Our buyer supplies builders of automated guided vehicles. They put two driven wheels in each vehicle, steer by the difference in speed and let castors carry the rest. They need a drive wheel module: one powered, non-steering wheel with motor, gearing and brake in a single unit that bolts up under the chassis.

Vehicles turn on the spot, so the tread is scrubbed sideways under load. Floors are indoor, dusty and sometimes wet, at 5 to 40 °C. A vehicle must stay put when its power fails, and while its motor is being changed. With a flat battery, one person must be able to free the wheel by hand. A worn tyre must come off without opening anything greased.

The vehicle's own drive gives 18 A, 55 A briefly. It reads a 5 V incremental encoder with commutation signals (0.3 A at most) and switches 24 V for a brake.

The maker is a machine shop that cuts its own gears. Simple patterns, moulds and profile dies are possible; die-casting and press tools are not.

| Item | Target or limit |
|---|---|
| Volume | 500 a year |
| Load on the wheel | 800 kg |
| Wheel diameter, to suit existing castors | 167 mm |
| Top speed | 1.25 m/s |
| Wheel torque | 40 N m continuous, 120 N m peak |
| Motor | 48 V, 750 W |
| Wheel bearings, rated life at full load and speed | 20,000 h |
| Pull held at the floor, power off | 800 N |
| Hand release | 30 N or less; survives 150 N |
| Chassis holes | four M10, 45 mm along the axle x 110 mm along travel |
| Chassis face above floor | 200 mm at most |
| Length along the axle | 300 mm at most |
| Fixed parts above floor, new tyre | 20 mm at least |
| Mass | 20 kg at most |

# The design

**What 800 kg and a turn on the spot ask**

The floor pushes up with 800 x 9.81 = 7,850 N. When the tyre is dragged sideways, polyurethane on dry concrete grips at about 0.6, so 4.7 kN acts at the floor, 83.5 mm below the axle. That case loads the bearings and the frame's joints hardest. At 1.25 m/s the wheel turns at 143 rpm. A 750 W servo gives 2.4 N m at 3000 rpm, so the ratio is 3000 / 143 = 21.

**Where the motor goes**

A motor standing over the wheel needs 167 mm plus about 100 mm of motor, well over the 200 mm allowed. A direct-drive motor inside the wheel has room for an air gap of about 60 mm radius and 45 mm length. At 15 kPa of shear, usual without forced cooling, it gives 2π x 0.06² x 0.045 x 15,000 = 15 N m, not 40. So the motor lies in line with the axle. A bought two-stage gearhead, about 100 mm long, would make 122 + 100 + 101 = 323 mm before any brake. The gears therefore go inside the wheel.

**Twenty-one to one inside the hub**

One planetary stage cannot do it: at 21 to 1, three planets are so large that they collide. Two stages fit.

- Stage one has sun 18, planets 36 and a fixed ring of 90 teeth, module 1: 1 + 90/18 = 6.
- Stage two has sun 24, planets 30 and a ring of 84 teeth, module 1.25: 84/24 = 3.5.

In stage two the planets' pins stand still and the ring turns. If the planet carrier drove the wheel instead, the axle could not run through from plate to plate. At the motor's 7.2 N m peak, each second-stage mesh carries 7.2 x 6 / (3 x 0.015) = 960 N. On 12 mm of face that is about 180 MPa of tooth bending, which case-hardened 16MnCr5 bears. The planets run on needle bearings.

**An axle that stands still**

The axle is four pieces of 42CrMo4, each centred on the next by a spigot: a stub, a web with three pillars between the planets, the fixed ring and the motor adapter. The rotating ring is the wheel's hub. It runs on two 80 x 110 x 16 ball bearings, 60 mm apart, so the floor's load passes the gear teeth by.

The motor-side bearing carries 7,850 x 32/60 = 4.2 kN. Rated at 25 kN, it lasts (25/4.19)³ = 212 million turns, or about 24,800 h. Scrubbing adds 4.7 x 83.5/60 = 6.5 kN, which makes 10.7 kN against 20 kN static. Threaded covers at both ends take the side thrust and hold the lip seals. The hub's ends turn in recesses in the plates, which drain at the bottom.

**Two plates and two rails**

A single plate would hold the wheel from one side. It would be strong enough, but it would bend and let the wheel lean under every scrub. Two 22 mm plates of S355 carry the side load as push and pull.

A full top plate would have to clear the tread's crown, which lies 12.5 mm below the chassis face. At 18 mm thick it would lift that face and add about 1 kg. Two 20 mm rails sit instead where the tread has curved away, with 6.5 mm to spare. In the scrub case, 4.7 kN x 179.5 mm over a 91 mm spacing pulls one plate down with 9.3 kN, while half the wheel's load pushes it up with 3.9 kN. That leaves about 2.7 kN on each of its two M6 rail screws, well under their preload. The plates end flat, 60 mm below the axle.

**A brake on the fast shaft**

Holding 800 N takes 67 N m at the wheel, but only 800 x 0.0835/21 = 3.2 N m at motor speed. A 4 N m spring-applied brake does that. It could sit behind the motor, but then it would leave with the motor. So the sun shaft runs on through the hollow second sun to a brake on the other plate, and the wheel stays held during a motor change. Between its bearings the shaft has a 9 mm waist that bends to small offsets.

For hand release, two blocks rock on their heels and draw the armature back. The brake's and the release's springs resist with about 290 N. The heel is 7.5 mm from the trunnion and the knob's end 114 mm from the heel: 290 x 7.5/114 = 19 N.

**A tyre that comes off by itself**

The tread is cast polyurethane, 92 Shore A and 10 mm thick, bonded and keyed to a ductile iron rim. The rim slides on the hub and is held by eight M5. At 10 kN each and friction of 0.15 they hold 770 N m, against a peak of 120. Two jacking holes draw it off, and the hub stays shut.

**Motor, feedback and wires**

Stator and magnet rotor are a bought set in an aluminium housing 80 mm square. The motor's shaft is keyed and clamped in the input hub. The M4 clamp screw is reached through a plugged hole in the motor plate's edge.

The encoder reads a magnet on the shaft's end, with a 15-way socket in the rear cover. The phases and earth go to a four-pole socket on top, and the brake has a two-core lead. No cable crosses a turning joint.

**How 500 a year are made**

Plates and rails are milled, and round parts are turned. Ring teeth are broached, so they run through with wider bores beyond them. Planets and suns are hobbed, hardened and ground where they fit. The rim is sand-cast, which needs only a pattern. The motor housing is sawn from an extrusion and bored. Gaskets, shim and the brake's armature and counter plate are laser-cut. Windings, coil, linings, bearings and seals are bought.

**Order of assembly, and service**

1. The gears are built up on the stub, greased and closed with the adapter.
2. They slide into the hub. A picked shim sets the end play, the second bearing goes in, and the covers close both ends.
3. The tyre, clamp collar, plates and rails follow.
4. The finished motor slides in and is clamped.
5. The brake goes on last.

To change a motor, the vehicle is first rolled up to 25 mm (one turn of the fast shaft) with both brakes open, until the clamp screw faces its hole. To change a tyre, the motor, rails and motor plate come off, so the module must leave the vehicle. I chose that to keep the gears closed; the buyer has still to be asked whether it suits.

**Check against the brief**

- Volume: no die-casting or press tools, but 500 a year isn't shown. The machine hours for each module have still to be worked out against the shop's.
- Load, 800 kg: met for the wheel's bearings, 10.7 kN against 20 when scrubbed. The frame's and axle's joints under scrubbing, and flat spots and wear of the tread, are to be tested.
- Diameter: met, 167 mm.
- Speed: met, 3000/21 = 143 rpm, which is 1.25 m/s at 167 mm.
- Torque: 2.4 x 21 = 50 N m before losses, so 40 needs 79% efficiency, and so does the peak. To be tested with the seals' drag.
- Motor: met for 48 V, 750 W and 18 A; winding temperature to be tested. Three times the torque takes 54 A of the 55 only if the iron doesn't saturate, so the torque at 55 A has to be measured.
- Bearing life: met, 24,800 h against 20,000 at the worse bearing.
- Holding: 84 N m or 1,000 N against 800, with the torque ring screwed in. That leaves a fifth for scatter in the linings' friction, so it isn't shown until the brake's 4 N m is measured, with the linings bedded in and damp. Backed off two turns to 2.6 N m it would hold only 650 N, and someone with a hook spanner could leave a vehicle free to roll. So a 3 mm pin, pressed into the magnet body through the ring and sunk below its face, keeps it there. The ring has eight holes, one for each place where it clicks.
- Hand release: missed. The force is right, 19 N before friction, but one person alone can't free a vehicle. The lever springs back, so it must be held while the vehicle is moved, and a vehicle has two of them. Nobody can hold both and push, and a hand would be under a moving chassis. Before the module goes to the shop, both levers must be made to work from one sprung handle at the vehicle's edge, at 30 N or less. Together they take 2 x 19 = 38 N before friction, so the handle needs leverage of about two to one, yet 150 N on it must never put more than 150 N on either knob. The handle's place on the buyer's vehicles, the way from it to both levers and the sharing of the pull between them have still to be worked out, and the model doesn't have the handle. At 150 N on the knob's end the bows reach about 300 MPa beside their welds, against 355. This is the release's weakest place.
- Chassis holes: met, four M10 at 45 x 110 mm.
- Chassis face: met, 179.5 mm against 200.
- Length: met, 263 mm against 300, and 268 mm with the release lever pulled.
- Floor clearance: met, 23.5 mm; it falls below 20 after 3.5 mm of tread wear.
- Mass: estimated at 17.5 kg, to be weighed.
- Encoder signals: met, incremental A, B, Z and commutation U, V, W. Encoder supply: met, 0.19 A against 0.3. Brake supply: met, a 24 V coil.
- Motor change with the wheel held, and tyre change with the gears shut: met. But without power, the short roll before a motor change needs the release handle that is still missing.
- Dust, wet floors and 5 to 40 °C: to be tested. The gearcase has no vent, so warm air presses on the seals. That pressure must be worked out against what they bear; if it is too much, the case needs a vent.

design.py (build123d, millimetres) builds the pieces and their assembly, and ends with product, the parts list, where each made piece names the folder of its shop programs. Part 1 of 3:

FILE: design.py
"""AGV drive wheel module: 167 mm wheel, 48 V 750 W servo motor, planetary hub reducer 21:1, spring-applied brake."""

import math
from collections import namedtuple

from build123d import *


# A turned piece is given as steps (diameter, z at which the step ends[, chamfer]) from z = 0 up; a cone has two diameters.
# Names that end in _X are stations along the axle, from the middle of the tread toward the motor.

# ---- Shop standards
EDGE = 0.5  # lead-in chamfer
SLIP = 0.03  # comes off a shaft that slides into its bore
WIDE_SLIP = 0.04  # the same in the wide bores of rim and motor plate
SPIGOT_SLIP = 0.08  # the same on the motor's spigots, so that it centres on its shaft
PRESS = 0.03  # goes on a shaft that is pressed in
LIGHT_PRESS = 0.015  # the same under a bearing's seat, which it swells by 0.006 to 0.01
SEAT, HOLLOW_SEAT = 0.006, 0.002  # go on a ground shaft under a turning inner ring: k5, the second once it has swollen
GRIP = 0.02  # comes off a bore that holds a dowel or an outer ring
SHRINK_FIT = 0.1  # comes off the aluminium round the stator; 0.03 of it is left at 100 C
PITCH = {2.5: 0.45, 3: 0.5, 4: 0.7, 5: 0.8, 6: 1, 7: 0.75, 10: 1.5, 30: 1.5, 114: 1.5}
TAP_DRILL = {2.5: 2.05, 3: 2.5, 4: 3.3, 5: 4.2, 6: 5, 7: 6.3, 10: 8.5}
CLEAR = {2.5: 2.9, 3: 3.4, 4: 4.5, 5: 5.5, 6: 6.6}
SINK = {3: 6, 4: 7.5, 6: 10.5}  # counterbores
HEAD = {2.5: (4.5, 2), 3: (5.5, 2.5), 4: (7, 3), 5: (8.5, 4), 6: (10, 5)}  # ISO 4762: diameter, key
BUTTON_HEAD = {2.5: (4.7, 1.4, 1.5), 4: (7.6, 2.2, 2.5)}  # ISO 7380: diameter, height, key
RUN_OUT = 2.5  # pitches of drilled hole under a blind thread
LIP_CONE = {12: (10.2, 3), 30: (26, 5), 80: (75.5, 5)}  # DIN 3760 lead-in on a shaft for a seal's lip: small end, length
SEAL_MOUTH = (1, 1.5)  # the lead-in of a seal's bore: wider by, length


def polar(radius, angles):
    return [(radius * math.cos(math.radians(a)), radius * math.sin(math.radians(a))) for a in angles]


def spaced(count, first=0):
    return [first + 360 * k / count for k in range(count)]


def steps_from(start, *steps):
    """The steps of a piece that begins at the station start, from the stations at which they end."""
    return [(d, x - start, *rest) for d, x, *rest in steps]


# ---- Wheel
WHEEL_D, TREAD_W, TREAD_R, RIM_D = 167, 68, 4, 147
AXLE_Z = WHEEL_D / 2
TREAD_KEY_W, TREAD_KEY_DEPTH, TREAD_KEY_X = 6, 1, 12  # two grooves in the rim key the tread
TREAD_STEPS = [TREAD_W / 2 + side * TREAD_KEY_X + edge * TREAD_KEY_W / 2 for side in (-1, 1) for edge in (-1, 1)] + [TREAD_W]
TREAD_OUTSIDE, TREAD_INSIDE = [(WHEEL_D, TREAD_W, -TREAD_R)], [(RIM_D - 2 * TREAD_KEY_DEPTH * (k % 2), z, 0) for k, z in enumerate(TREAD_STEPS)]

# ---- Frame
FRAME_W, PLATE_T, PLATE_L = 122, 22, 130
TOP, CHIN, CHIN_R = 96, 60, 25  # mounting face above the axle, flat below it
OUTER_X = FRAME_W / 2
INNER_X = OUTER_X - PLATE_T
NOTCH_W, NOTCH_BEVEL = 50, 1
BRAKE_RAMP, BRAKE_RAMP_DROP = 30, 12.5  # slope, and depth at the outer face
MOTOR_RAMP, MOTOR_RAMP_DROP = 45, 33.5  # slope and outer end
RAIL_L, RAIL_W, RAIL_H, TONGUE_H, TONGUE_R, TONGUE_RELIEF = 104, 20, 18, 10, 3.5, (2, 1)
RAIL_Y, RAIL_PLAY = (PLATE_L - RAIL_W) / 2, 0.4  # the axle alone sets the plates' distance
RAIL_SCREW_X, RAIL_SINK, RAIL_THREAD = 45.5, 6.3, 14
MOUNT_PITCH = 45  # vehicle face: four M10 at 45 x 110
RAIL_SCREWS, MOUNT_HOLES = [(-RAIL_SCREW_X, 0), (RAIL_SCREW_X, 0)], [(-MOUNT_PITCH / 2, 0), (MOUNT_PITCH / 2, 0)]
TAG_HOLE, TAG_DEPTH, TAG_X, TAG_DROPS = 1.6, 3, 51.5, (12.5, 17.5)  # rivet holes for the rating plates

# ---- Ball bearings, all of clearance C3, needle bearings and seals (bore, outside, width), balls (diameter, count)
# The wheel's two 61916 are rated 25 kN, and 20 static: 25,000 h under 800 kg at full speed. A scrubbing tread puts 10.7 kN on one.
MAIN_BEARING, MAIN_BALLS, MAIN_SEAL = (80, 110, 16), (8.7, 20), (80, 100, 7)
BRAKE_MAIN_X, MOTOR_MAIN_X = -24, 20  # their inner faces
INPUT_BEARING, INPUT_BALLS, INPUT_SEAL, INPUT_BEARING_X, INPUT_SEAL_X = (30, 42, 7), (3, 22), (30, 42, 7), 18, 27
CARRIER_BEARING, CARRIER_BALLS = (40, 52, 7), (3, 28)
TAIL_BEARING, TAIL_SEAL, TAIL_WAVE, TAIL_X, TAIL_SEAL_X = (12, 28, 8), (12, 22, 7), (23, 27.6, 0.3, 1.4), -25, -38.5
V_RING = (12, 18, 4.5)  # behind the tail seal; it throws off any grease that gets by
FRONT_BEARING, FRONT_BEARING_X = (20, 42, 12), 62
REAR_BEARING, REAR_WAVE, REAR_BEARING_X = (15, 32, 9), (26.4, 31.6, 0.4, 1.6), 132.5
NEEDLE_1, NEEDLE_2, THRUST = (8, 12, 8), (8, 12, 10), (8, 14, 0.5)
NEEDLE_D, NEEDLE_COUNT, CUP_WALL = 1.5, 15, 0.5
AXLE_D, SHOULDER_D = MAIN_BEARING[0] - SLIP, 86
MAIN_SHIM = (80.3, SHOULDER_D, 0.46)  # picked from 0.3 to 0.76 to leave the wheel 0.05 to 0.2 of end play
SUN_WASHER = (15, 21, 0.5)  # between the two suns; it keeps the carrier's bearing in its seat

# ---- Where wheel and axle meet the plates. The wheel's noses run in recesses, which drain at the chin
NOSE_D, NOSE_GAP, NOSE_END_GAP, COVER_L, CHIN_GAP = 119, 1.5, 1, 8, 38
RECESS_D = NOSE_D + 2 * NOSE_GAP
BRAKE_COVER_X, MOTOR_COVER_X = BRAKE_MAIN_X - MAIN_BEARING[2], MOTOR_MAIN_X + MAIN_BEARING[2]
BRAKE_NOSE_X, MOTOR_NOSE_X = BRAKE_COVER_X - COVER_L, MOTOR_COVER_X + COVER_L
BRAKE_FLOOR_X, MOTOR_FLOOR_X = BRAKE_NOSE_X - NOSE_END_GAP, MOTOR_NOSE_X + NOSE_END_GAP
(AXLE_TIP_D, AXLE_CONE_L), AXLE_PILOT_L, STUB_PILOT = LIP_CONE[MAIN_SEAL[0]], 2, 36
STUB_SCREW_R, ADAPTER_SCREW_R, STUB_THREAD, ADAPTER_THREAD = 24, 29.5, 12.5, 13.5
STUB_SCREWS, ADAPTER_SCREWS = polar(STUB_SCREW_R, spaced(6, 30)), polar(ADAPTER_SCREW_R, spaced(6, 15))
STUB_DOWEL, (FILLER_AT, ADAPTER_DOWEL), FILLER_HOLE = (-STUB_SCREW_R, 0), polar(ADAPTER_SCREW_R, spaced(2, 165)), 7
AXLE_DOWEL, AXLE_DOWEL_L = 5, 12
DOWEL_TIGHT, DOWEL_EASY, DOWEL_DEPTH = AXLE_DOWEL - GRIP, AXLE_DOWEL + GRIP, AXLE_DOWEL_L / 2 + EDGE
Side = namedtuple("Side", "slope drop recess seat_d seat_depth bore screws sink dowel")
BRAKE_PLATE = Side(BRAKE_RAMP, BRAKE_RAMP_DROP, recess=-BRAKE_FLOOR_X - INNER_X, seat_d=STUB_PILOT, seat_depth=AXLE_PILOT_L + 1, bore=V_RING[0] + 1,
                   screws=STUB_SCREWS, sink=7, dowel=(STUB_SCREW_R, 0))
MOTOR_PLATE = Side(MOTOR_RAMP, MOTOR_RAMP_DROP, recess=MOTOR_FLOOR_X - INNER_X, seat_d=AXLE_TIP_D, seat_depth=AXLE_PILOT_L, bore=46,
                   screws=ADAPTER_SCREWS, sink=10, dowel=ADAPTER_DOWEL)
DRAIN_W, DRAIN_ENDS = 5, [polar(r, [300])[0] for r in (STUB_PILOT / 2 - 3, AXLE_TIP_D / 2 + 3)]  # leads that grease down under the stub, away from the brake

# ---- Gears: (1 + 90 / 18) x 84 / 24 = 21
PRESSURE_ANGLE, BACKLASH, PLANETS = 20, 0.06, 3
MODULE_1, SUN_1, PLANET_1, RING_1, FACE_1, PLANET_1_X = 1, 18, 36, 90, 9, 6
MODULE_2, SUN_2, PLANET_2, RING_2, FACE_2, PLANET_2_X = 1.25, 24, 30, 84, 12, -21.5
ORBIT_1, ORBIT_2 = MODULE_1 * (SUN_1 + PLANET_1) / 2, MODULE_2 * (SUN_2 + PLANET_2) / 2
RATIO_1, RATIO_2 = 1 + RING_1 / SUN_1, RING_2 / SUN_2
PLANET_ANGLES = spaced(PLANETS)
PIN_D, END_PLAY = NEEDLE_1[0], 0.3
PLANET_1_OUTSIDE, PLANET_1_INSIDE = [(MODULE_1 * (PLANET_1 + 2), FACE_1)], [(NEEDLE_1[1] - GRIP, FACE_1)]
PLANET_2_OUTSIDE, PLANET_2_INSIDE = [(MODULE_2 * (PLANET_2 + 2), FACE_2)], [(NEEDLE_2[1] - GRIP, FACE_2)]

# ---- Fixed axle: stub, web with three pillars, fixed ring and motor adapter, each centred on the next by a spigot
CHEEK_X, REGISTER_L, REGISTER_EDGE = PLANET_2_X - THRUST[2], 1.5, 0.3
WEB_X, WEB_T = PLANET_2_X + FACE_2 + THRUST[2] + END_PLAY, 8
FIXED_RING_D, FIXED_RING_PILOT, FIXED_RING_X, FIXED_RING_W, ADAPTER_T = 108, 94, 3.5, 12, 5
STUB_X, PILLAR_X, WEB_END_X = BRAKE_FLOOR_X - AXLE_PILOT_L, CHEEK_X - REGISTER_L, FIXED_RING_X + REGISTER_L
ADAPTER_X, ADAPTER_END_X = FIXED_RING_X + FIXED_RING_W - REGISTER_L, MOTOR_FLOOR_X + AXLE_PILOT_L
PILLAR_D, PILLAR_ANGLES, PILLAR_R, PILLAR_SPREAD = 94, spaced(PLANETS, 60), 33, 14
PILLAR_SCREWS = polar(PILLAR_R, [a + s * PILLAR_SPREAD for a in PILLAR_ANGLES for s in (-1, 1)])
PILLAR_SINK, PILLAR_THREAD = 6.5, 12
PLANET_ROOM = PLANET_2_OUTSIDE[0][0] + 2
PINS_2, PIN_2_L, PIN_2_DEPTH = polar(ORBIT_2, PLANET_ANGLES), 30, 9.5
PIN_2_SEAT = PIN_D - PRESS  # in the stub; the pins are the needles' raceway, h5, so the whole press comes off the bore
PIN_2_HOLE = PIN_D + 0.06  # in the web, which the pins only clock
GREASE_WAY, GREASE_WAYS = 6, polar(37, spaced(PLANETS, 28))  # join the two stages' rooms
RING_SCREW_R, RING_SCREW_HOLE, RING_SCREW_SEAT, RING_SCREW_SINK = 50, 4.3, 8, 2.2
RING_SCREW_ANGLES = [a for a in spaced(12) if a not in PILLAR_ANGLES]
RING_SCREWS, RING_DOWEL_AT = polar(RING_SCREW_R, RING_SCREW_ANGLES), polar(RING_SCREW_R, PILLAR_ANGLES[:1])
RING_DOWEL, RING_DOWEL_L, RING_DOWEL_HOLE, RING_DOWEL_DEPTH = 4, 20, 4.1, 7
STUB_L, WEB_L, ADAPTER_L, PILLAR_H = CHEEK_X - STUB_X, WEB_END_X - PILLAR_X, ADAPTER_END_X - ADAPTER_X, WEB_X - PILLAR_X
TAIL_WAVE_X, TAIL_MOUTH_X, INPUT_MOUTH_X = TAIL_X - TAIL_BEARING[2] - TAIL_WAVE[3], TAIL_SEAL_X - TAIL_SEAL[2] - EDGE, INPUT_SEAL_X + INPUT_SEAL[2] + EDGE
STUB_OUTSIDE = steps_from(STUB_X, (STUB_PILOT - SLIP, BRAKE_FLOOR_X, REGISTER_EDGE), ((AXLE_TIP_D, AXLE_D), BRAKE_FLOOR_X + AXLE_CONE_L), (AXLE_D, BRAKE_MAIN_X),
                          (SHOULDER_D - SLIP, CHEEK_X, REGISTER_EDGE))
STUB_INSIDE = steps_from(STUB_X, (TAIL_SEAL[1] + SEAL_MOUTH[0], TAIL_MOUTH_X - SEAL_MOUTH[1]), ((TAIL_SEAL[1] + SEAL_MOUTH[0], TAIL_SEAL[1]), TAIL_MOUTH_X),
                         (TAIL_SEAL[1], TAIL_SEAL_X), (18, TAIL_WAVE_X), (TAIL_BEARING[1], CHEEK_X))
WEB_OUTSIDE = [(PILLAR_D, PILLAR_H), (FIXED_RING_D, WEB_L)]
WEB_INSIDE = steps_from(PILLAR_X, (SHOULDER_D, CHEEK_X, REGISTER_EDGE), (49, WEB_X + WEB_T - CARRIER_BEARING[2]), (CARRIER_BEARING[1], WEB_X + WEB_T),
                        (82, FIXED_RING_X - EDGE), (FIXED_RING_PILOT, WEB_END_X, REGISTER_EDGE))
FIXED_RING_OUTSIDE = [(FIXED_RING_PILOT - SLIP, REGISTER_L, REGISTER_EDGE), (FIXED_RING_D, FIXED_RING_W - REGISTER_L), (FIXED_RING_PILOT - SLIP, FIXED_RING_W, REGISTER_EDGE)]
FIXED_RING_INSIDE = [(MODULE_1 * (RING_1 - 2), FIXED_RING_W, 0)]
ADAPTER_OUTSIDE = steps_from(ADAPTER_X, (FIXED_RING_D, ADAPTER_X + ADAPTER_T), (SHOULDER_D, MOTOR_MAIN_X - MAIN_SHIM[2]), (AXLE_D, MOTOR_FLOOR_X - AXLE_CONE_L),
                             ((AXLE_D, AXLE_TIP_D - WIDE_SLIP), MOTOR_FLOOR_X), (AXLE_TIP_D - WIDE_SLIP, ADAPTER_END_X, REGISTER_EDGE))
ADAPTER_INSIDE = steps_from(ADAPTER_X, (FIXED_RING_PILOT, FIXED_RING_X + FIXED_RING_W + EDGE, REGISTER_EDGE), (72, INPUT_BEARING_X),
                            (INPUT_BEARING[1], INPUT_BEARING_X + INPUT_BEARING[2]), (38.5, INPUT_SEAL_X), (INPUT_SEAL[1], INPUT_MOUTH_X),
                            ((INPUT_SEAL[1], INPUT_SEAL[1] + SEAL_MOUTH[0]), INPUT_MOUTH_X + SEAL_MOUTH[1]), (INPUT_SEAL[1] + SEAL_MOUTH[0], ADAPTER_END_X))

# ---- Carrier and second sun
CARRIER_X, CARRIER_D, SPLINE_D = WEB_X + WEB_T - CARRIER_BEARING[2], 68, 30
CARRIER_L = PLANET_1_X - THRUST[2] - CARRIER_X
CARRIER_T = CARRIER_L - CARRIER_BEARING[2] - EDGE
CARRIER_OUTSIDE = [(CARRIER_BEARING[0] + HOLLOW_SEAT, CARRIER_BEARING[2]), (43, CARRIER_L - CARRIER_T, 0), (CARRIER_D, CARRIER_L)]
CARRIER_INSIDE = [(MODULE_2 * (SUN_2 - 2), CARRIER_L, 0)]
PINS_1, PIN_1_FREE = polar(ORBIT_1, PLANET_ANGLES), FACE_1 + 2 * THRUST[2] + END_PLAY
PIN_1_SHANK = 6.5  # the shoulder above it stops the press, and sets the planet's end play
PIN_1_OUTSIDE = [(PIN_1_SHANK + PRESS, CARRIER_T), (PIN_D, CARRIER_T + PIN_1_FREE, 0.2), (12, CARRIER_T + PIN_1_FREE + 1.5)]
SUN_1_X = PLANET_1_X - THRUST[2]
SUN_2_L, SUN_WASHER_X = SUN_1_X - PLANET_2_X, SUN_1_X - END_PLAY - SUN_WASHER[2]
SUN_2_OUTSIDE = [(MODULE_2 * (SUN_2 + 2), CARRIER_X - PLANET_2_X), (SPLINE_D + LIGHT_PRESS, SUN_2_L)]
SUN_2_INSIDE = [(17, SUN_WASHER_X - PLANET_2_X), (SUN_WASHER[1] + 0.3, SUN_2_L, 0.2)]

# ---- Turning wheel body. The rotating ring is the whole hub: it holds both bearings, and a threaded cover shuts each end.
DRUM_D, DRUM_L, DRUM_TEETH_X = 138, MOTOR_NOSE_X - BRAKE_NOSE_X, PLANET_2_X + FACE_2
DRUM_BORE, MAIN_SEAT = FIXED_RING_D + 1.5, MAIN_BEARING[1] - GRIP
COVER_THREAD, COVER_RELIEF, COVER_LIP = 114, (114.4, 2.65), (96, 0.8)
COVER_KEY, COVER_KEYS = (3, 4), polar(53, spaced(4))  # holes for a pin spanner
BRAKE_STEP_X = BRAKE_COVER_X + 0.2  # this cover clamps its bearing against the teeth's ends; the other one seats on its step
RIM_FLANGE_X, RIM_FLANGE_T, RIM_BORE = 27, 5.5, 120
WHEEL_SCREW_R, WHEEL_THREAD = 64, 12  # eight M5 of class 12.9
WHEEL_SCREWS, WHEEL_DOWEL, JACKING_HOLES = polar(WHEEL_SCREW_R, spaced(8, 22.5)), (WHEEL_SCREW_R, 0), polar(WHEEL_SCREW_R, spaced(2, 90))
WHEEL_DOWEL_HOLE = AXLE_DOWEL + 0.2  # the hub centres the rim; the dowel only clocks it
DRUM_OUTSIDE = steps_from(BRAKE_NOSE_X, (NOSE_D, -TREAD_W / 2), (DRUM_D - WIDE_SLIP, 0, 0.2), (DRUM_D - WIDE_SLIP, RIM_FLANGE_X, 1), (NOSE_D, MOTOR_NOSE_X))
DRUM_INSIDE = steps_from(BRAKE_NOSE_X, (COVER_THREAD, BRAKE_STEP_X - COVER_RELIEF[1]), (COVER_RELIEF[0], BRAKE_STEP_X), (MAIN_SEAT, BRAKE_MAIN_X, EDGE),
                         (MODULE_2 * (RING_2 - 2), DRUM_TEETH_X, 0), (DRUM_BORE, MOTOR_MAIN_X - 2), ((DRUM_BORE, MAIN_SEAT), MOTOR_MAIN_X - 1),
                         (MAIN_SEAT, MOTOR_COVER_X, EDGE), (COVER_RELIEF[0], MOTOR_COVER_X + COVER_RELIEF[1]), (COVER_THREAD, MOTOR_NOSE_X))
DRUM_TEETH, DRUM_SHOULDER = (DRUM_INSIDE[2][1], DRUM_INSIDE[3][1]), DRUM_OUTSIDE[2][1]
RIM_OUTSIDE = TREAD_INSIDE
RIM_INSIDE = steps_from(-TREAD_W / 2, (DRUM_D, RIM_FLANGE_X, 0.3), (RIM_BORE, RIM_FLANGE_X + RIM_FLANGE_T), (DRUM_D, TREAD_W / 2, 0.3))
COVER_OUTSIDE, COVER_INSIDE = [(COVER_THREAD, COVER_L, 0.8)], [(MAIN_SEAL[1], COVER_L - COVER_LIP[1]), (COVER_LIP[0], COVER_L, 0)]

# ---- Motor. Its face is the usual 80 frame's: pilot 70 x 3, four M6 on a 90 circle, shaft 19 x 35, key 6
MOTOR_W, MOTOR_FLAT, MOTOR_CORNER_R, MOTOR_FLUTE_R = 80, 52, 3, 6
PANEL_W, PANEL_DEPTH, PANEL_GROOVE = 34, 0.4, (4, 0.8)
PILOT_D, PILOT_L, MOTOR_SHAFT_D, MOTOR_SHAFT_L = 70, 3, 19, 35
MOTOR_SCREWS = polar(45, spaced(4, 45))
HOUSING_X, SHIELD_X, SHIELD_END_X, MOTOR_END_X = 70, 139.5, 144.5, 162
GASKET_T, GASKET_SET = 0.5, 0.4  # under the encoder's and the terminals' covers: as cut, and as squeezed
FRONT_O_RING, REAR_O_RING, O_RING_GAP, O_RING_ROOM = (72, 1.5), (74, 1.5), 1.2, 2  # on the spigots, in the housing's mouths
ENCODER_X = SHIELD_END_X + GASKET_SET
FLANGE_X, FLANGE_R, HOUSING_L = OUTER_X - PILOT_L, 6, SHIELD_X - HOUSING_X
TIE = (36, 22)  # screws in the shoulders of the section, set like a pinwheel
COVER_SCREWS = [TIE, (-TIE[1], TIE[0]), (-TIE[0], -TIE[1]), (TIE[1], -TIE[0])]
SHIELD_SCREWS = [(y, x) for x, y in COVER_SCREWS]
TIE_SINK, TIE_THREAD = 3.2, 11
STATOR_D, STATOR_BORE, STACK_X, STACK_L, STATOR_SLOTS = 74, 43, 84, 37, 12
WINDING_D, WINDING_BORE, OVERHANG = 68, 47, 8.5
ROTOR_D, ROTOR_BORE, POLES, MAGNET_T = 42, 22, 10, 3
FRONT_BORE, REAR_BORE = FRONT_O_RING[0], STATOR_D - SHRINK_FIT
HOUSING_INSIDE = [(FRONT_BORE + 2 * O_RING_GAP, O_RING_ROOM, 0.3), (FRONT_BORE, STACK_X - HOUSING_X), (REAR_BORE, HOUSING_L - O_RING_ROOM), (REAR_BORE + 2 * O_RING_GAP, HOUSING_L, 0.3)]
FRONT_SEAT = FRONT_BEARING_X - FLANGE_X
FLANGE_L = FRONT_SEAT + FRONT_BEARING[2] + EDGE
FLANGE_OUTSIDE = [(PILOT_D - SPIGOT_SLIP, PILOT_L), (111, HOUSING_X - FLANGE_X, 0), (FRONT_BORE - SPIGOT_SLIP, FLANGE_L)]
FLANGE_INSIDE = [(21, FRONT_SEAT - 1), (36, FRONT_SEAT), (FRONT_BEARING[1] - GRIP, FLANGE_L)]
SHIELD_START_X, SPIGOT_D, SPIGOT_L = REAR_BEARING_X - EDGE, 66, 2
SHIELD_L, SHIELD_SEAT = SHIELD_END_X + SPIGOT_L - SHIELD_START_X, EDGE + REAR_BEARING[2] + REAR_WAVE[3]
SHIELD_OUTSIDE = [(40, 3.5), (REAR_BORE - SPIGOT_SLIP, SHIELD_X - SHIELD_START_X), (98, SHIELD_END_X - SHIELD_START_X, 0), (SPIGOT_D - 0.1, SHIELD_L)]
SHIELD_INSIDE = [(REAR_BEARING[1], SHIELD_SEAT), (11, SHIELD_L)]
SHAFT_TIP_X, SHAFT_END_X = OUTER_X - MOTOR_SHAFT_L, REAR_BEARING_X + REAR_BEARING[2] + EDGE
MOTOR_SHAFT_OUTSIDE = steps_from(
    SHAFT_TIP_X, (MOTOR_SHAFT_D - SLIP, OUTER_X), (FRONT_BEARING[0] + SEAT, FRONT_BEARING_X + FRONT_BEARING[2]), (25, STACK_X), (ROTOR_BORE + PRESS, STACK_X + STACK_L),
    (19, REAR_BEARING_X), (REAR_BEARING[0] + SEAT, SHAFT_END_X))
ENCODER_MAGNET, MAGNET_X, HOLDER_STEM = (6, 3), 149, (6, 5)  # magnetised across; a brass holder keeps it off the steel shaft
MAGNET_SEAT, HOLDER_L = ENCODER_MAGNET[0] + 0.1, MAGNET_X - SHAFT_END_X + HOLDER_STEM[1]
HOLDER_OUTSIDE = [(HOLDER_STEM[0] - SLIP, HOLDER_STEM[1]), (10, HOLDER_L)]
MOTOR_KEY, MOTOR_KEY_X = (6, 14, 3.5), 50  # DIN 6885: width and height, length, depth in the shaft
BOARD_D, BOARD_T, BOARD_HOLE, BOARD_THREAD, SPACER_L, BOARD_SCREWS = 58, 1.6, 3.2, 7, 5, polar(25, spaced(3, 30))
HARNESS_PLUG_Y = -13  # on the board's back, with its mouth upward
ENCODER_L, ENCODER_WALL = MOTOR_END_X - ENCODER_X, 2
EAR_T, WINDOW_L, WINDOW_R, WINDOW_AT, KEY_HOLE = 1.5, 4.5, 10, (41, 27), 5  # windows in which the cover's screws lie
WEDGE_W, WEDGE_H, WEDGE_BACK, WEDGE_BEVEL, WEDGE_SLOPE, WEDGE_ROOT = 30, 10.5, 1, 3, 30, 2
SOCKET_X, SOCKET_UP, SOCKET_SCREW, SOCKET_THREAD = 152.8, 47, 7.8, 6.5  # middle of the wedge's sloping face
SOCKET_PLATE, SOCKET_BARREL, SOCKET_DEPTH, WIRE_WAY, WIRE_WAY_R = (28, 11, 1), 7, 9.5, (12, 37.5), 3.5
SOCKET_SCREWS, SOCKET_L = [(-SOCKET_SCREW, 0), (SOCKET_SCREW, 0)], 5
WIRE_ROOM_Y, WIRE_ROOM_H = 35.5, 6  # an undercut behind the socket, in which its wires turn down
SOCKET_O_RING, SOCKET_O_SEAT = (SOCKET_BARREL, 1), (8.5, 1.3)
TERMINAL_X, TERMINAL_L, TERMINAL_W, TERMINAL_H, TERMINAL_EAR, TERMINAL_TOP = 112.5, 31, 34, 10.5, 6, 22
TERMINAL_SCREW_X, TERMINAL_SCREW_Y, TERMINAL_NOTCH = 124.5, 14, 5
TERMINAL_SECTION = [(s * w / 2, h) for s in (1, -1) for w, h in ((TERMINAL_W, 0), (TERMINAL_W, TERMINAL_EAR), (TERMINAL_TOP, TERMINAL_H))[::s]]
TERMINAL_ROOM, TERMINAL_ROOM_R, POWER_SOCKET_L = (22, 25.5, 9), 3.5, 8
SOCKET_RIB, SOCKET_PLAY = (4, 6), 0.3  # two round ribs lock the power socket in its cover
SOCKET_RIBS = [(s * TERMINAL_ROOM[0] / 2, POWER_SOCKET_L / 2) for s in (-1, 1)]
GROMMET, GROMMET_HOLE, GROMMET_PANEL, GROMMET_SEAT = (14, 2), 10, 1.5, (15, 1.5)  # its flange and the flange's thickness
GROMMET_X, EARTH_AT, PHASE_WIRE, PHASE_WIRES = 128, (134.5, 8.3), 2.4, polar(2.1, (-60, 180, 60))
TOP_HOLES = [(TERMINAL_SCREW_X, -TERMINAL_SCREW_Y), (TERMINAL_SCREW_X, TERMINAL_SCREW_Y), EARTH_AT]
PHASE_Y, TAG_T, TAG_TAIL = (-6, -2, 2, 6), 0.3, 8.75  # contacts U, V, W and earth, and the earth tag

# ---- Input hub and sun shaft
HUB_X, HUB_END_X, COLLAR_D, COLLAR_W, (CLAMP_D, HUB_CONE_L) = 16, 57.5, 42, 10, LIP_CONE[INPUT_SEAL[0]]
COLLAR_X, SHANK_D, SHANK_L, HUB_L = HUB_END_X - COLLAR_W, 12, 9.5, HUB_END_X - HUB_X
HUB_LAND_X = INPUT_SEAL_X + INPUT_SEAL[2] - 1
HUB_OUTSIDE = steps_from(HUB_X, (33.5, INPUT_BEARING_X), (INPUT_BEARING[0] + HOLLOW_SEAT, INPUT_BEARING_X + INPUT_BEARING[2] + EDGE), (INPUT_SEAL[0] - SLIP, HUB_LAND_X),
                         ((INPUT_SEAL[0] - SLIP, CLAMP_D - SLIP), HUB_LAND_X + HUB_CONE_L), (CLAMP_D - SLIP, HUB_END_X))
HUB_RING, HUB_GROOVE, HUB_GROOVE_Z = (18.5, 1.5), (21.3, 2), 12  # an O-ring on the motor's shaft shuts off the sun's keyway
HUB_INSIDE = [(SHANK_D, SHANK_L), (MOTOR_SHAFT_D, HUB_L)]
# Keyway and slit part the hub's end into two jaws. They grip the shaft after 0.015 each, and the key is still free by 0.07.
HUB_KEYWAY, HUB_SLIT, HUB_FLARE, HUB_SLOT_Z = MOTOR_KEY[0] + 0.1, 3, 1, HUB_LAND_X + HUB_CONE_L + 1 - HUB_X
COLLAR_OUTSIDE, COLLAR_INSIDE = [(COLLAR_D, COLLAR_W)], [(CLAMP_D, COLLAR_W)]
COLLAR_SLIT, CLAMP_OFFSET, CLAMP_SEAT, CLAMP_X = 1.6, 16, 6.5, COLLAR_X + COLLAR_W / 2
COLLAR_PIN, COLLAR_PIN_HOLE = (3, 10), 3.2  # keeps the slack collar in its place, with its slit over the hub's
# The clamp screw faces a plugged hole in the motor plate's edge when the brake's key, seen through the torque ring, stands at ROTOR_TURN from level.
ROTOR_TURN = 5 * 360 / SUN_1
CLAMP_TURN, ACCESS_MOUTH, ACCESS_L, PLUG_L, PLUG_SINK = ROTOR_TURN - 180, 64, 51, 6, 2
SHANK_KEY, TAIL_KEY = (4, 8, 2.5), (3, 10, 1.8)
SUN_TIP_X, BRAKE_HUB_X, BRAKE_HUB_L, BRAKE_HUB_BORE, CIRCLIP_GROOVE = -81, -63, 15, 9, (8.6, 1.1)
GROOVE_X, (TAIL_TIP_D, TAIL_CONE_L) = BRAKE_HUB_X - BRAKE_HUB_L, LIP_CONE[TAIL_SEAL[0]]
SUN_SHAFT_OUTSIDE = steps_from(
    SUN_TIP_X, (BRAKE_HUB_BORE - SLIP, GROOVE_X - CIRCLIP_GROOVE[1]), (CIRCLIP_GROOVE[0], GROOVE_X), (BRAKE_HUB_BORE - SLIP, BRAKE_HUB_X),
    ((TAIL_TIP_D, TAIL_SEAL[0] - SLIP), BRAKE_HUB_X + TAIL_CONE_L), (TAIL_SEAL[0] - SLIP, TAIL_X - TAIL_BEARING[2] - EDGE), (TAIL_BEARING[0] + SEAT, TAIL_X),
    (SUN_WASHER[0] - 0.6, SUN_1_X, 0.3), (MODULE_1 * (SUN_1 + 2), HUB_X), (SHANK_D + LIGHT_PRESS, HUB_X + SHANK_L))
WAIST_D, WAIST_R, WAIST = 9, 2, (TAIL_X + 2 - SUN_TIP_X, SUN_1_X - 2 - SUN_TIP_X)  # a quill: it bends to what the tail bearing stands off the axis
TAIL_KEY_X, SHANK_KEY_X = BRAKE_HUB_X - BRAKE_HUB_L / 2, HUB_X + EDGE + SHANK_KEY[1] / 2

# ---- Brake, 4 N m; heights (_H) run outward from the plate. Its face: three M4 on a 72 circle
BRAKE_TURN = 150  # the lever stands 30 degrees above level
BRAKE_D, BRAKE_BODY_D, BRAKE_L, BRAKE_EDGE_R, SHOULDER_H, BRAKE_FLAT = 87, 84, 36.3, 2.5, 20, 35.5
BRAKE_SCREW_R, BRAKE_SEAT_H, BRAKE_THREAD = 36, 32.6, 8.5
BRAKE_SCREWS, RELIEFS, RELIEF_WAYS = polar(BRAKE_SCREW_R, spaced(3)), (19, 15.5, 15.5), (1, -1, -1)
PLATE_BRAKE_SCREWS = polar(BRAKE_SCREW_R, spaced(3, BRAKE_TURN))
COUNTER_T, LINING, WEB_THICK, ARMATURE_T, AIR_GAP = 3, (42, 60, 1.5), 3, 4.5, 0.2
ARMATURE_D, ARMATURE_BORE, ARMATURE_H = 85, 29, COUNTER_T + 2 * LINING[2] + WEB_THICK
POLE_H = ARMATURE_H + ARMATURE_T + AIR_GAP
BODY_L, COIL = BRAKE_L - POLE_H, (46, 62, 15)  # coil groove
RING_THREAD, SLEEVE_THREAD, SLEEVE_AF, SLEEVE_HEAD, SLEEVE_L, SLEEVE_DEPTH = 30, 7, 8, 4, 18, 10
BODY_OUTSIDE, BODY_INSIDE = [(BRAKE_D, SHOULDER_H - POLE_H), (BRAKE_BODY_D, BODY_L, -BRAKE_EDGE_R)], [(RING_THREAD, BODY_L, 0)]
SLEEVE_OUTSIDE, SLEEVE_INSIDE = [(9.4, SLEEVE_HEAD, 0.3), (SLEEVE_THREAD, SLEEVE_L)], [(4.3, SLEEVE_L, 0)]
SLEEVE_THREADED = (POLE_H - COUNTER_T - 1.5, SLEEVE_L)
BRAKE_SPRING, SPRING_HOLE = (5.3, 0.9, 15), 5.6  # outside, wire, fitted length
TAPPET_R = 19
INNER_SPRINGS, OUTER_SPRINGS = polar(TAPPET_R, spaced(4, 45)), polar(BRAKE_SCREW_R, spaced(3, 60))
RING_D, RING_BORE, RING_T, RING_GAP, RING_NECK = 52, 24, 3, 0.4, 10
RING_NOTCH_ANGLES = spaced(4, 45)
RING_NOTCH, RING_DIMPLE, RING_DIMPLE_AT = (5.5, 2.2, 1.3), (3.5, 0.6), polar(20.5, [13])
# A pin keeps the ring screwed in: two turns out, the brake would fall to 2.6 N m. Wherever the ring clicks, one of its eight holes meets the body's.
TORQUE_PIN, TORQUE_PIN_HOLE, TORQUE_PIN_R, TORQUE_PIN_END = (3, 8), 3.2, 22.5, BRAKE_L + RING_GAP + RING_T - EDGE
TORQUE_PIN_AT, TORQUE_PIN_HOLES = polar(TORQUE_PIN_R, [67.5]), polar(TORQUE_PIN_R, spaced(8, 22.5))
TORQUE_PIN_DEPTH = BRAKE_L - (TORQUE_PIN_END - TORQUE_PIN[1]) + EDGE
TORQUE_RING_OUTSIDE = [(RING_THREAD, RING_NECK - 3, 1), (27.6, RING_NECK), (RING_D, RING_NECK + RING_T, 0.3)]
TORQUE_RING_INSIDE = [(RING_BORE, RING_NECK + RING_T, 0.3)]
TAPPET_H = ARMATURE_H + ARMATURE_T + BRAKE_SPRING[2]
DETENTS, DETENT_D, DETENT_ANGLE, TAPPET_TIP = polar(TAPPET_R, spaced(8)), 3.2, 120, 1  # the tappets' cones click into the ring
DETENT_SLOPE = 1 / math.tan(math.radians(DETENT_ANGLE / 2))
DETENT_DROP = DETENT_SLOPE * (DETENT_D - TAPPET_TIP) / 2
TAPPET_D, TAPPET_L = SPRING_HOLE - 0.15, BRAKE_L + RING_GAP - TAPPET_H + DETENT_DROP
TAPPET_CONE = DETENT_SLOPE * (TAPPET_D - TAPPET_TIP) / 2
SPLINE_MODULE, SPLINE_TEETH = 1, 20
BRAKE_HUB_OUTSIDE, BRAKE_HUB_INSIDE = [(SPLINE_MODULE * (SPLINE_TEETH + 2), BRAKE_HUB_L)], [(BRAKE_HUB_BORE, BRAKE_HUB_L, 0.3)]
BRAKE_ROTOR_OUTSIDE, BRAKE_ROTOR_INSIDE = [(LINING[1] + 1, WEB_THICK, 0.3), (27, 11)], [(SPLINE_MODULE * (SPLINE_TEETH - 1), 11, 0)]
DUST_RING_D, DUST_RING_L, DUST_RING_R, DUST_RING_GRIP, DUST_RING_LIP = 91.5, 16.5, 2, 1.2, 2.5
DUST_RING_INSIDE = [(BRAKE_D - DUST_RING_GRIP, DUST_RING_LIP, 0), (89, DUST_RING_L - DUST_RING_LIP, 0), (BRAKE_D - DUST_RING_GRIP, DUST_RING_L, 0)]
LEAD_ANGLE, LEAD_H, LEAD_D, LEAD_HOLE, OUTLET = 155, 25, 5, 6.5, (9, 10, 1.2)
LEAD_DEPTH = (BRAKE_BODY_D - COIL[1]) / 2 + 2
LEAD_CHANNEL, LEAD_CHANNEL_ENDS = 7, [polar(r, [LEAD_ANGLE])[0] for r in (27, 34.5)]  # the lead goes down it as the coil goes in, and is potted there

# ---- Hand release
RELEASE_Y, TRUNNION_H, RELEASE_CLEAR, RELEASE_ANGLE, RELEASE_BACK = 39.5, 26.7, 1, 10, 2.5
RELEASES = [(0, RELEASE_Y), (0, -RELEASE_Y)]
RELEASE_SPRING, RELEASE_POCKET, RELEASE_POCKET_DEPTH, RELEASE_NOTCH = (4.7, 0.55), 5, 4, 5.4
RELEASE_WASHER, RELEASE_WASHER_H, RELEASE_SCREW = (3.2, 9, 0.8), ARMATURE_H - RELEASE_CLEAR, (3, 25)
RELEASE_SPRING_L = POLE_H + RELEASE_POCKET_DEPTH - RELEASE_WASHER_H
BLOCK_L, BLOCK_W, BLOCK_H, BLOCK_WINDOW = 15, 7.5, 13.5, (8, 4.5)
HEEL, TRUNNION_D, TRUNNION_L = TRUNNION_H - SHOULDER_H, 6, 9
TRUNNION_OUTSIDE = [(TRUNNION_D - 0.1, TRUNNION_L)]
BOW_D, BOW_LEAN, CROWN, CROWN_R, CROWN_BEND, ELBOW_R = 6.35, 9, 51, 42, 43, 15
BOSS_D, BOSS_L, BOSS_R, BOSS_FLAT = 13, 8.5, 2, 5.2
LEVER_THREAD, LEVER_RELIEF, KNOB_STUD = 7, (6, 1.3), 14
BOSS_OUTSIDE, BOSS_INSIDE = [(BOSS_D, BOSS_L, -BOSS_R)], [(LEVER_THREAD, BOSS_L, 0)]
BOW_FEED = RELEASE_Y - BOSS_FLAT - CROWN_R * math.sin(math.radians(CROWN_BEND)) - ELBOW_R * (1 - math.sin(math.radians(CROWN_BEND)))
BOW_LEG = CROWN - BLOCK_L / 2 - CROWN_R * (1 - math.cos(math.radians(CROWN_BEND))) - ELBOW_R * math.cos(math.radians(CROWN_BEND))
LEVER_D, LEVER_L, LEVER_FLATS = 8, 28.5, (7, 5)
KNOB_SEAT = BOSS_L + LEVER_L
LEVER_OUTSIDE = [(LEVER_THREAD, BOSS_L - LEVER_RELIEF[1]), (LEVER_RELIEF[0], BOSS_L), (LEVER_D, KNOB_SEAT, 0.2), (4.5, KNOB_SEAT + 2), (6, KNOB_SEAT + KNOB_STUD, 0.7)]
KNOB_D, KNOB_FOOT, KNOB_L, KNOB_DOME, KNOB_THREAD = 13, 8.5, 23.5, 2, KNOB_STUD + 2


# ---- Sketch and feature helpers
def flank(steps, way):
    """The corners (radius, z, break) of a stepped outside (way 1) or bore (way -1). A negative break is a radius."""
    corners, low, ends = [], 0, [d if isinstance(d, tuple) else (d, d) for d, *_ in steps]
    for k, (d, high, *given) in enumerate(steps):
        for end, z, other in ((0, low, k - 1), (1, high, k + 1)):
            size = 0 if isinstance(d, tuple) else given[0] if given else EDGE
            if 0 <= other < len(steps):
                rise = way * (ends[k][end] - ends[other][1 - end]) / 2
                groove = 0 < other < len(steps) - 1 and way * (ends[2 * other - k][1 - end] - ends[other][end]) > 0
                narrow = groove and steps[other][1] - steps[other - 1][1] < 3 and rise < 0.5
                size = 0 if rise <= 0 or narrow else min(0.2 if groove and not given else size, round(0.4 * rise, 1))
            corners.append((ends[k][end] / 2, z, size if size < 0 else min(size, round(0.4 * (high - low), 1))))
        low = high
    return corners


def half_section(outside, inside=None):
    """The half section of a turned piece, on the XZ plane."""
    corners = flank(outside, 1) + (flank(inside, -1)[::-1] if inside else [(0, outside[-1][1], 0), (0, 0, 0)])
    with BuildSketch(Plane.XZ) as section:
        Polygon(*dict.fromkeys(c[:2] for c in corners), align=None)
        for r, z, size in corners:
            corner = section.vertices().sort_by_distance((r, z, 0))[0]
            if size > 0:
                chamfer(corner, size)
            elif size < 0:
                fillet(corner, -size)
    return section.sketch


def tooth_half_angle(module, teeth, thickness, radius):
    """Half the angle that an involute tooth takes up at that radius."""
    involute, pressure = lambda a: math.tan(a) - a, math.radians(PRESSURE_ANGLE)
    base = module * teeth / 2 * math.cos(pressure)
    return math.degrees(thickness / (module * teeth) + involute(pressure) - involute(math.acos(min(base / radius, 1))))


def toothed(module, teeth, thickness, root, tip, first=0):
    """The outline of involute teeth between two radii, with the middle of a tooth at the angle first."""
    foot = max(root, module * teeth / 2 * math.cos(math.radians(PRESSURE_ANGLE)))
    radii = (foot, foot + 0.4 * (tip - foot), tip)
    half, edges = [tooth_half_angle(module, teeth, thickness, r) for r in radii], []
    for middle in spaced(teeth, first):
        rising, falling = ([polar(r, [middle + s * h])[0] for r, h in zip(radii, half)] for s in (-1, 1))
        gap = polar(root, [middle + half[0], middle + 180 / teeth, middle + 360 / teeth - half[0]])
        edges += [Edge.make_three_point_arc(*points) for points in (rising, (rising[2], *polar(tip, [middle]), falling[2]), falling, gap)]
        if foot > root:
            edges += [Edge.make_line(*polar(root, [middle - half[0]]), rising[0]), Edge.make_line(falling[0], gap[0])]
    outline = Face(Wire(edges))
    return outline if outline.normal_at().Z > 0 else -outline


def tooth_gaps(module, teeth, z=0):
    """What the hob takes from a blank."""
    with BuildSketch(Plane.XY.offset(z)) as gaps:
        Circle(module * (teeth / 2 + 2))
        add(toothed(module, teeth, math.pi * module / 2 - BACKLASH, module * (teeth / 2 - 1.25), module * (teeth / 2 + 1.1)), mode=Mode.SUBTRACT)
    return gaps.sketch


def inner_teeth(module, teeth, first, tip=None):
    """What the broach leaves open in a ring gear or a splined bore."""
    return toothed(module, teeth, math.pi * module / 2 + BACKLASH, module * (teeth / 2 - 1.05), tip or module * (teeth / 2 + 1.25), first)


BROACHES = {
    "fixed ring": (MODULE_1, RING_1, 180 / RING_1),
    "rotating ring": (MODULE_2, RING_2, 180 / RING_2),
    "carrier": (MODULE_2, SUN_2, 0, SPLINE_D / 2),
    "brake rotor": (SPLINE_MODULE, SPLINE_TEETH, 0),
}


def down(points, z):
    """Places for holes that go down from z."""
    return Locations(*[Location((x, y, z)) for x, y in points])


def up(points, z=0):
    """Places for holes that go up from z."""
    return Locations(*[Location((x, y, z), (180, 0, 0)) for x, y in points])


def drill(d, depth):
    Cylinder(d / 2, depth, align=(Align.CENTER, Align.CENTER, Align.MAX), mode=Mode.SUBTRACT)


def tap(d, depth):
    """A blind thread, drawn plain, with the drilled hole under it."""
    drill(d, depth)
    drill(TAP_DRILL[d], depth + RUN_OUT * PITCH[d])


def counterbore(d, sink, depth):
    drill(SINK[d], sink)
    drill(CLEAR[d], depth)


def lead_in(d, size):
    Cone(d / 2, d / 2 + size, size, align=(Align.CENTER, Align.CENTER, Align.MAX), mode=Mode.SUBTRACT)


def keyseat(key, shaft_d, z):
    """The floor of a keyseat that looks toward +x."""
    with BuildSketch(Plane((shaft_d / 2 - key[2], 0, z), (0, 0, 1), (1, 0, 0))) as seat:
        SlotOverall(key[1], key[0])
    return seat.sketch


def hub_keyway(key, bore):
    """DIN 6885 keyway in a hub: width, and reach from the axis."""
    return key[0], bore / 2 + key[0] - key[2] + 0.3


# ---- Frame
def plate_outline():
    with BuildSketch() as outline:
        Circle(PLATE_L / 2)
        Rectangle(PLATE_L, TOP, align=(Align.CENTER, Align.MIN))
        with Locations((0, -CHIN)):
            Rectangle(PLATE_L, PLATE_L, align=(Align.CENTER, Align.MAX), mode=Mode.SUBTRACT)
        fillet(outline.vertices().group_by(Axis.Y)[0], CHIN_R)
    return outline.sketch


def ramp_plane(slope, drop):
    """The floor of a plate's notch, from its outer edge."""
    return Plane((0, TOP - drop, PLATE_T), (1, 0, 0), (0, math.cos(math.radians(slope)), math.sin(math.radians(slope))))


def side_plate(side):
    """What both plates share. z = 0 is the face toward the wheel."""
    with BuildPart() as plate:
        extrude(plate_outline(), PLATE_T)
        with up([(0, 0)]):
            drill(RECESS_D, side.recess)
            drill(side.seat_d, side.recess + side.seat_depth)
            drill(side.bore, PLATE_T)
        with Locations((0, -CHIN)):
            Box(CHIN_GAP, CHIN_GAP / 2, side.recess, align=(Align.CENTER, Align.CENTER, Align.MIN), mode=Mode.SUBTRACT)
        with down(side.screws, PLATE_T):
            counterbore(6, side.sink, PLATE_T)
        with down([side.dowel], PLATE_T):
            drill(DOWEL_EASY, PLATE_T)
        with BuildSketch(ramp_plane(side.slope, side.drop)):
            Rectangle(NOTCH_W, 4 * PLATE_T)
        extrude(amount=2 * PLATE_T, mode=Mode.SUBTRACT)
        top = Plane((0, TOP, 0), (1, 0, 0), (0, 1, 0))
        with BuildSketch(top):  # pockets for the rails' tongues
            with Locations((-PLATE_L / 2, 0), (PLATE_L / 2, 0)):
                RectangleRounded(2 * RAIL_W, RAIL_L - 2 * INNER_X, TONGUE_R)
        extrude(amount=-TONGUE_H, mode=Mode.SUBTRACT)
        with Locations(*[top * Pos(s * RAIL_Y, INNER_X - RAIL_SCREW_X, -TONGUE_H) for s in (-1, 1)]):
            tap(6, RAIL_THREAD)
        with Locations(*[Plane((s * PLATE_L / 2, TOP - h, TAG_X - INNER_X), z_dir=(s, 0, 0)) for s in (-1, 1) for h in TAG_DROPS]):
            drill(TAG_HOLE, TAG_DEPTH)
    return plate.part


def slot_between(ends, width, z=0):
    with BuildSketch(Plane.XY.offset(z)) as slot:
        SlotCenterPoint((Vector(ends[0]) + Vector(ends[1])) / 2, ends[1], width)
    return slot.sketch


def make_brake_plate():
    with BuildPart() as plate:
        add(side_plate(BRAKE_PLATE))
        with up([(0, 0)], BRAKE_PLATE.recess):  # clears the radius at the root of the stub's pilot
            lead_in(BRAKE_PLATE.seat_d, EDGE)
        extrude(slot_between(DRAIN_ENDS, DRAIN_W, BRAKE_PLATE.recess), BRAKE_PLATE.seat_depth, mode=Mode.SUBTRACT)
        with down(PLATE_BRAKE_SCREWS, PLATE_T):
            tap(4, BRAKE_THREAD)
    return plate.part


ACCESS_PLANE = Plane(Rot(0, 0, CLAMP_TURN) * Plane((CLAMP_OFFSET, -ACCESS_MOUTH, CLAMP_X - INNER_X), z_dir=(0, -1, 0)).location)


def make_motor_plate():
    with BuildPart() as plate:
        add(side_plate(MOTOR_PLATE))
        top = plate.edges().group_by(Axis.Y)[-1]
        chamfer(top.filter_by(Axis.X).group_by(Axis.Z)[0] + top.filter_by(lambda e: abs(e.center().X) < NOTCH_W / 2 + EDGE), NOTCH_BEVEL)
        with down([(0, 0)], PLATE_T):
            drill(PILOT_D, PILOT_L + EDGE)
            lead_in(PILOT_D, EDGE)  # clears the radius at the root of the motor's pilot
        with down(MOTOR_SCREWS, PLATE_T):
            drill(6, PLATE_T)
        with down([FILLER_AT], PLATE_T):  # over the grease plug, under the motor
            drill(FILLER_HOLE, PLATE_T)
        with Locations(ACCESS_PLANE):  # the key's way to the clamp screw
            drill(6, PLUG_SINK + PLUG_L + 2)
            drill(TAP_DRILL[6], ACCESS_L)
    return plate.part


def rail_outline():
    with BuildSketch() as outline:
        Rectangle(RAIL_L - RAIL_PLAY, RAIL_W)
        fillet(outline.vertices().group_by(Axis.Y)[0], TONGUE_R + 0.2)
    return outline.sketch

def make_rail():
    """z = 0 is the mounting face."""
    with BuildPart() as rail:
        extrude(rail_outline(), -TONGUE_H)
        Box(2 * INNER_X - RAIL_PLAY, RAIL_W, RAIL_H, align=(Align.CENTER, Align.CENTER, Align.MAX))
        with Locations(*[(s * (INNER_X + (TONGUE_RELIEF[0] - RAIL_PLAY) / 2), 0, -TONGUE_H) for s in (-1, 1)]):
            Box(TONGUE_RELIEF[0], RAIL_W, TONGUE_RELIEF[1], align=(Align.CENTER, Align.CENTER, Align.MIN), mode=Mode.SUBTRACT)
        with down(RAIL_SCREWS, 0):
            counterbore(6, RAIL_SINK, TONGUE_H)
        with down(MOUNT_HOLES, 0):
            drill(10, RAIL_H)
    return rail.part


# ---- Fixed axle
def make_axle_stub():
    with BuildPart() as stub:
        revolve(half_section(STUB_OUTSIDE, STUB_INSIDE))
        with up(STUB_SCREWS, AXLE_PILOT_L):
            tap(6, STUB_THREAD)
        with up([STUB_DOWEL], AXLE_PILOT_L):
            drill(DOWEL_TIGHT, DOWEL_DEPTH)
        with down(PILLAR_SCREWS, STUB_L):
            tap(6, PILLAR_THREAD)
        with down(PINS_2, STUB_L):
            drill(PIN_2_SEAT, PIN_2_DEPTH)
    return stub.part


def make_axle_web():
    with BuildPart() as web:
        revolve(half_section(WEB_OUTSIDE, WEB_INSIDE))
        with up(PINS_2):
            drill(PLANET_ROOM, PILLAR_H)
            drill(PIN_2_HOLE, WEB_L)
        with up(PINS_2, PILLAR_H):
            lead_in(PIN_2_HOLE, EDGE)
        with up(GREASE_WAYS, PILLAR_H):
            drill(GREASE_WAY, WEB_T)
        with down(PILLAR_SCREWS, PILLAR_H + WEB_T):
            counterbore(6, PILLAR_SINK, WEB_L)
        with down(RING_SCREWS, WEB_L):
            drill(4, WEB_L - PILLAR_H)
        with down(RING_DOWEL_AT, WEB_L):
            drill(RING_DOWEL - GRIP, RING_DOWEL_DEPTH)
    return web.part


def make_fixed_ring():
    with BuildPart() as ring:
        revolve(half_section(FIXED_RING_OUTSIDE, FIXED_RING_INSIDE))
        extrude(inner_teeth(*BROACHES["fixed ring"]), FIXED_RING_W, mode=Mode.SUBTRACT)
        with up(RING_SCREWS):
            drill(RING_SCREW_HOLE, FIXED_RING_W)
        with up(RING_DOWEL_AT):
            drill(RING_DOWEL_HOLE, FIXED_RING_W)
    return ring.part


def make_motor_adapter():
    with BuildPart() as adapter:
        revolve(half_section(ADAPTER_OUTSIDE, ADAPTER_INSIDE))
        with BuildSketch(Plane.XY.offset(ADAPTER_T)):  # the screws' heads lie flush, in seats that are open to the rim
            for angle in RING_SCREW_ANGLES:
                SlotCenterPoint(*polar(FIXED_RING_D / 2, [angle]), *polar(RING_SCREW_R, [angle]), RING_SCREW_SEAT)
        extrude(amount=-RING_SCREW_SINK, mode=Mode.SUBTRACT)
        with up(RING_SCREWS):
            drill(RING_SCREW_HOLE, ADAPTER_T)
        with up(RING_DOWEL_AT):
            drill(RING_DOWEL_HOLE, ADAPTER_T)
        with down(ADAPTER_SCREWS, ADAPTER_L):
            tap(6, ADAPTER_THREAD)
        with down([ADAPTER_DOWEL], ADAPTER_L):
            drill(DOWEL_TIGHT, DOWEL_DEPTH)
        with down([FILLER_AT], ADAPTER_L):  # grease goes in here, straight to the first stage
            drill(6, PLUG_L + 2)
            drill(TAP_DRILL[6], ADAPTER_L)
    return adapter.part


def shim_outline():
    with BuildSketch() as outline:
        Circle(MAIN_SHIM[1] / 2)
        Circle(MAIN_SHIM[0] / 2, mode=Mode.SUBTRACT)
    return outline.sketch


def make_bearing_shim():
    with BuildPart() as shim:
        extrude(shim_outline(), MAIN_SHIM[2])
    return shim.part


# ---- Gear train
def make_input_hub():
    with BuildPart() as hub:
        revolve(half_section(HUB_OUTSIDE, HUB_INSIDE))
        with up([(0, 0)], HUB_GROOVE_Z):
            drill(*HUB_GROOVE)
        width, reach = hub_keyway(SHANK_KEY, SHANK_D)
        Box(reach, width, HUB_INSIDE[0][1], align=(Align.MIN, Align.CENTER, Align.MIN), mode=Mode.SUBTRACT)
        with BuildSketch(Plane((0, 0, HUB_L), (0, 0, 1), (1, 0, 0))):  # the motor's keyway, with a flared mouth
            SlotOverall(2 * (HUB_L - HUB_SLOT_Z), HUB_KEYWAY)
            RegularPolygon(HUB_KEYWAY / 2 + HUB_FLARE, 4)
        extrude(amount=CLAMP_D, mode=Mode.SUBTRACT)
        with BuildSketch(Plane((0, 0, HUB_L), (0, 0, 1), (-1, 0, 0))):
            SlotOverall(2 * (HUB_L - HUB_SLOT_Z), HUB_SLIT)
        extrude(amount=CLAMP_D, mode=Mode.SUBTRACT)
        with Locations(Plane((0, CLAMP_D / 2, CLAMP_X - HUB_X), z_dir=(0, 1, 0))):
            drill(COLLAR_PIN_HOLE, CLAMP_D / 2)
    return hub.part


def make_clamp_collar():
    with BuildPart() as collar:
        revolve(half_section(COLLAR_OUTSIDE, COLLAR_INSIDE))
        Box(COLLAR_D, COLLAR_SLIT, COLLAR_W, align=(Align.MIN, Align.CENTER, Align.MIN), mode=Mode.SUBTRACT)
        with Locations(Plane((CLAMP_OFFSET, -COLLAR_D / 2, COLLAR_W / 2), z_dir=(0, -1, 0))):
            drill(CLEAR[4], COLLAR_D / 2)
            drill(4, COLLAR_D)
        with BuildSketch(Plane.XZ.offset(CLAMP_SEAT)):  # the head's seat is open to the rim
            SlotCenterPoint((COLLAR_D / 2, COLLAR_W / 2), (CLAMP_OFFSET, COLLAR_W / 2), SINK[4])
        extrude(amount=COLLAR_D / 2, mode=Mode.SUBTRACT)
        with Locations(Plane((0, -COLLAR_D / 2, COLLAR_W / 2), z_dir=(0, -1, 0))):
            drill(COLLAR_PIN[0] - GRIP, COLLAR_D / 2)
    return collar.part


def make_sun_shaft():
    with BuildPart() as shaft:
        revolve(half_section(SUN_SHAFT_OUTSIDE))
        with BuildSketch(Plane.XZ):
            with Locations((WAIST_D / 2, WAIST[0])):
                RectangleRounded(WAIST_D, WAIST[1] - WAIST[0], WAIST_R, align=Align.MIN)
        revolve(mode=Mode.SUBTRACT)
        extrude(tooth_gaps(MODULE_1, SUN_1, SUN_1_X - SUN_TIP_X), HUB_X - SUN_1_X, mode=Mode.SUBTRACT)
        extrude(keyseat(TAIL_KEY, BRAKE_HUB_BORE, TAIL_KEY_X - SUN_TIP_X), TAIL_KEY[0], mode=Mode.SUBTRACT)
        extrude(keyseat(SHANK_KEY, SHANK_D, SHANK_KEY_X - SUN_TIP_X), SHANK_KEY[0], mode=Mode.SUBTRACT)
    return shaft.part


def make_first_planet():
    with BuildPart() as planet:
        revolve(half_section(PLANET_1_OUTSIDE, PLANET_1_INSIDE))
        extrude(tooth_gaps(MODULE_1, PLANET_1), FACE_1, mode=Mode.SUBTRACT)
    return planet.part


def make_planet_pin():
    with BuildPart() as pin:
        revolve(half_section(PIN_1_OUTSIDE))
    return pin.part


def make_carrier():
    with BuildPart() as carrier:
        revolve(half_section(CARRIER_OUTSIDE, CARRIER_INSIDE))
        extrude(inner_teeth(*BROACHES["carrier"]), CARRIER_L, mode=Mode.SUBTRACT)
        with down(PINS_1, CARRIER_L):
            drill(PIN_1_SHANK, CARRIER_T)
    return carrier.part


def make_second_sun():
    """Its teeth run on, shortened, as the spline that is pressed into the carrier."""
    with BuildPart() as sun:
        revolve(half_section(SUN_2_OUTSIDE, SUN_2_INSIDE))
        extrude(tooth_gaps(MODULE_2, SUN_2), SUN_2_L, mode=Mode.SUBTRACT)
    return sun.part


def make_second_planet():
    with BuildPart() as planet:
        revolve(half_section(PLANET_2_OUTSIDE, PLANET_2_INSIDE))
        extrude(tooth_gaps(MODULE_2, PLANET_2), FACE_2, mode=Mode.SUBTRACT)
    return planet.part
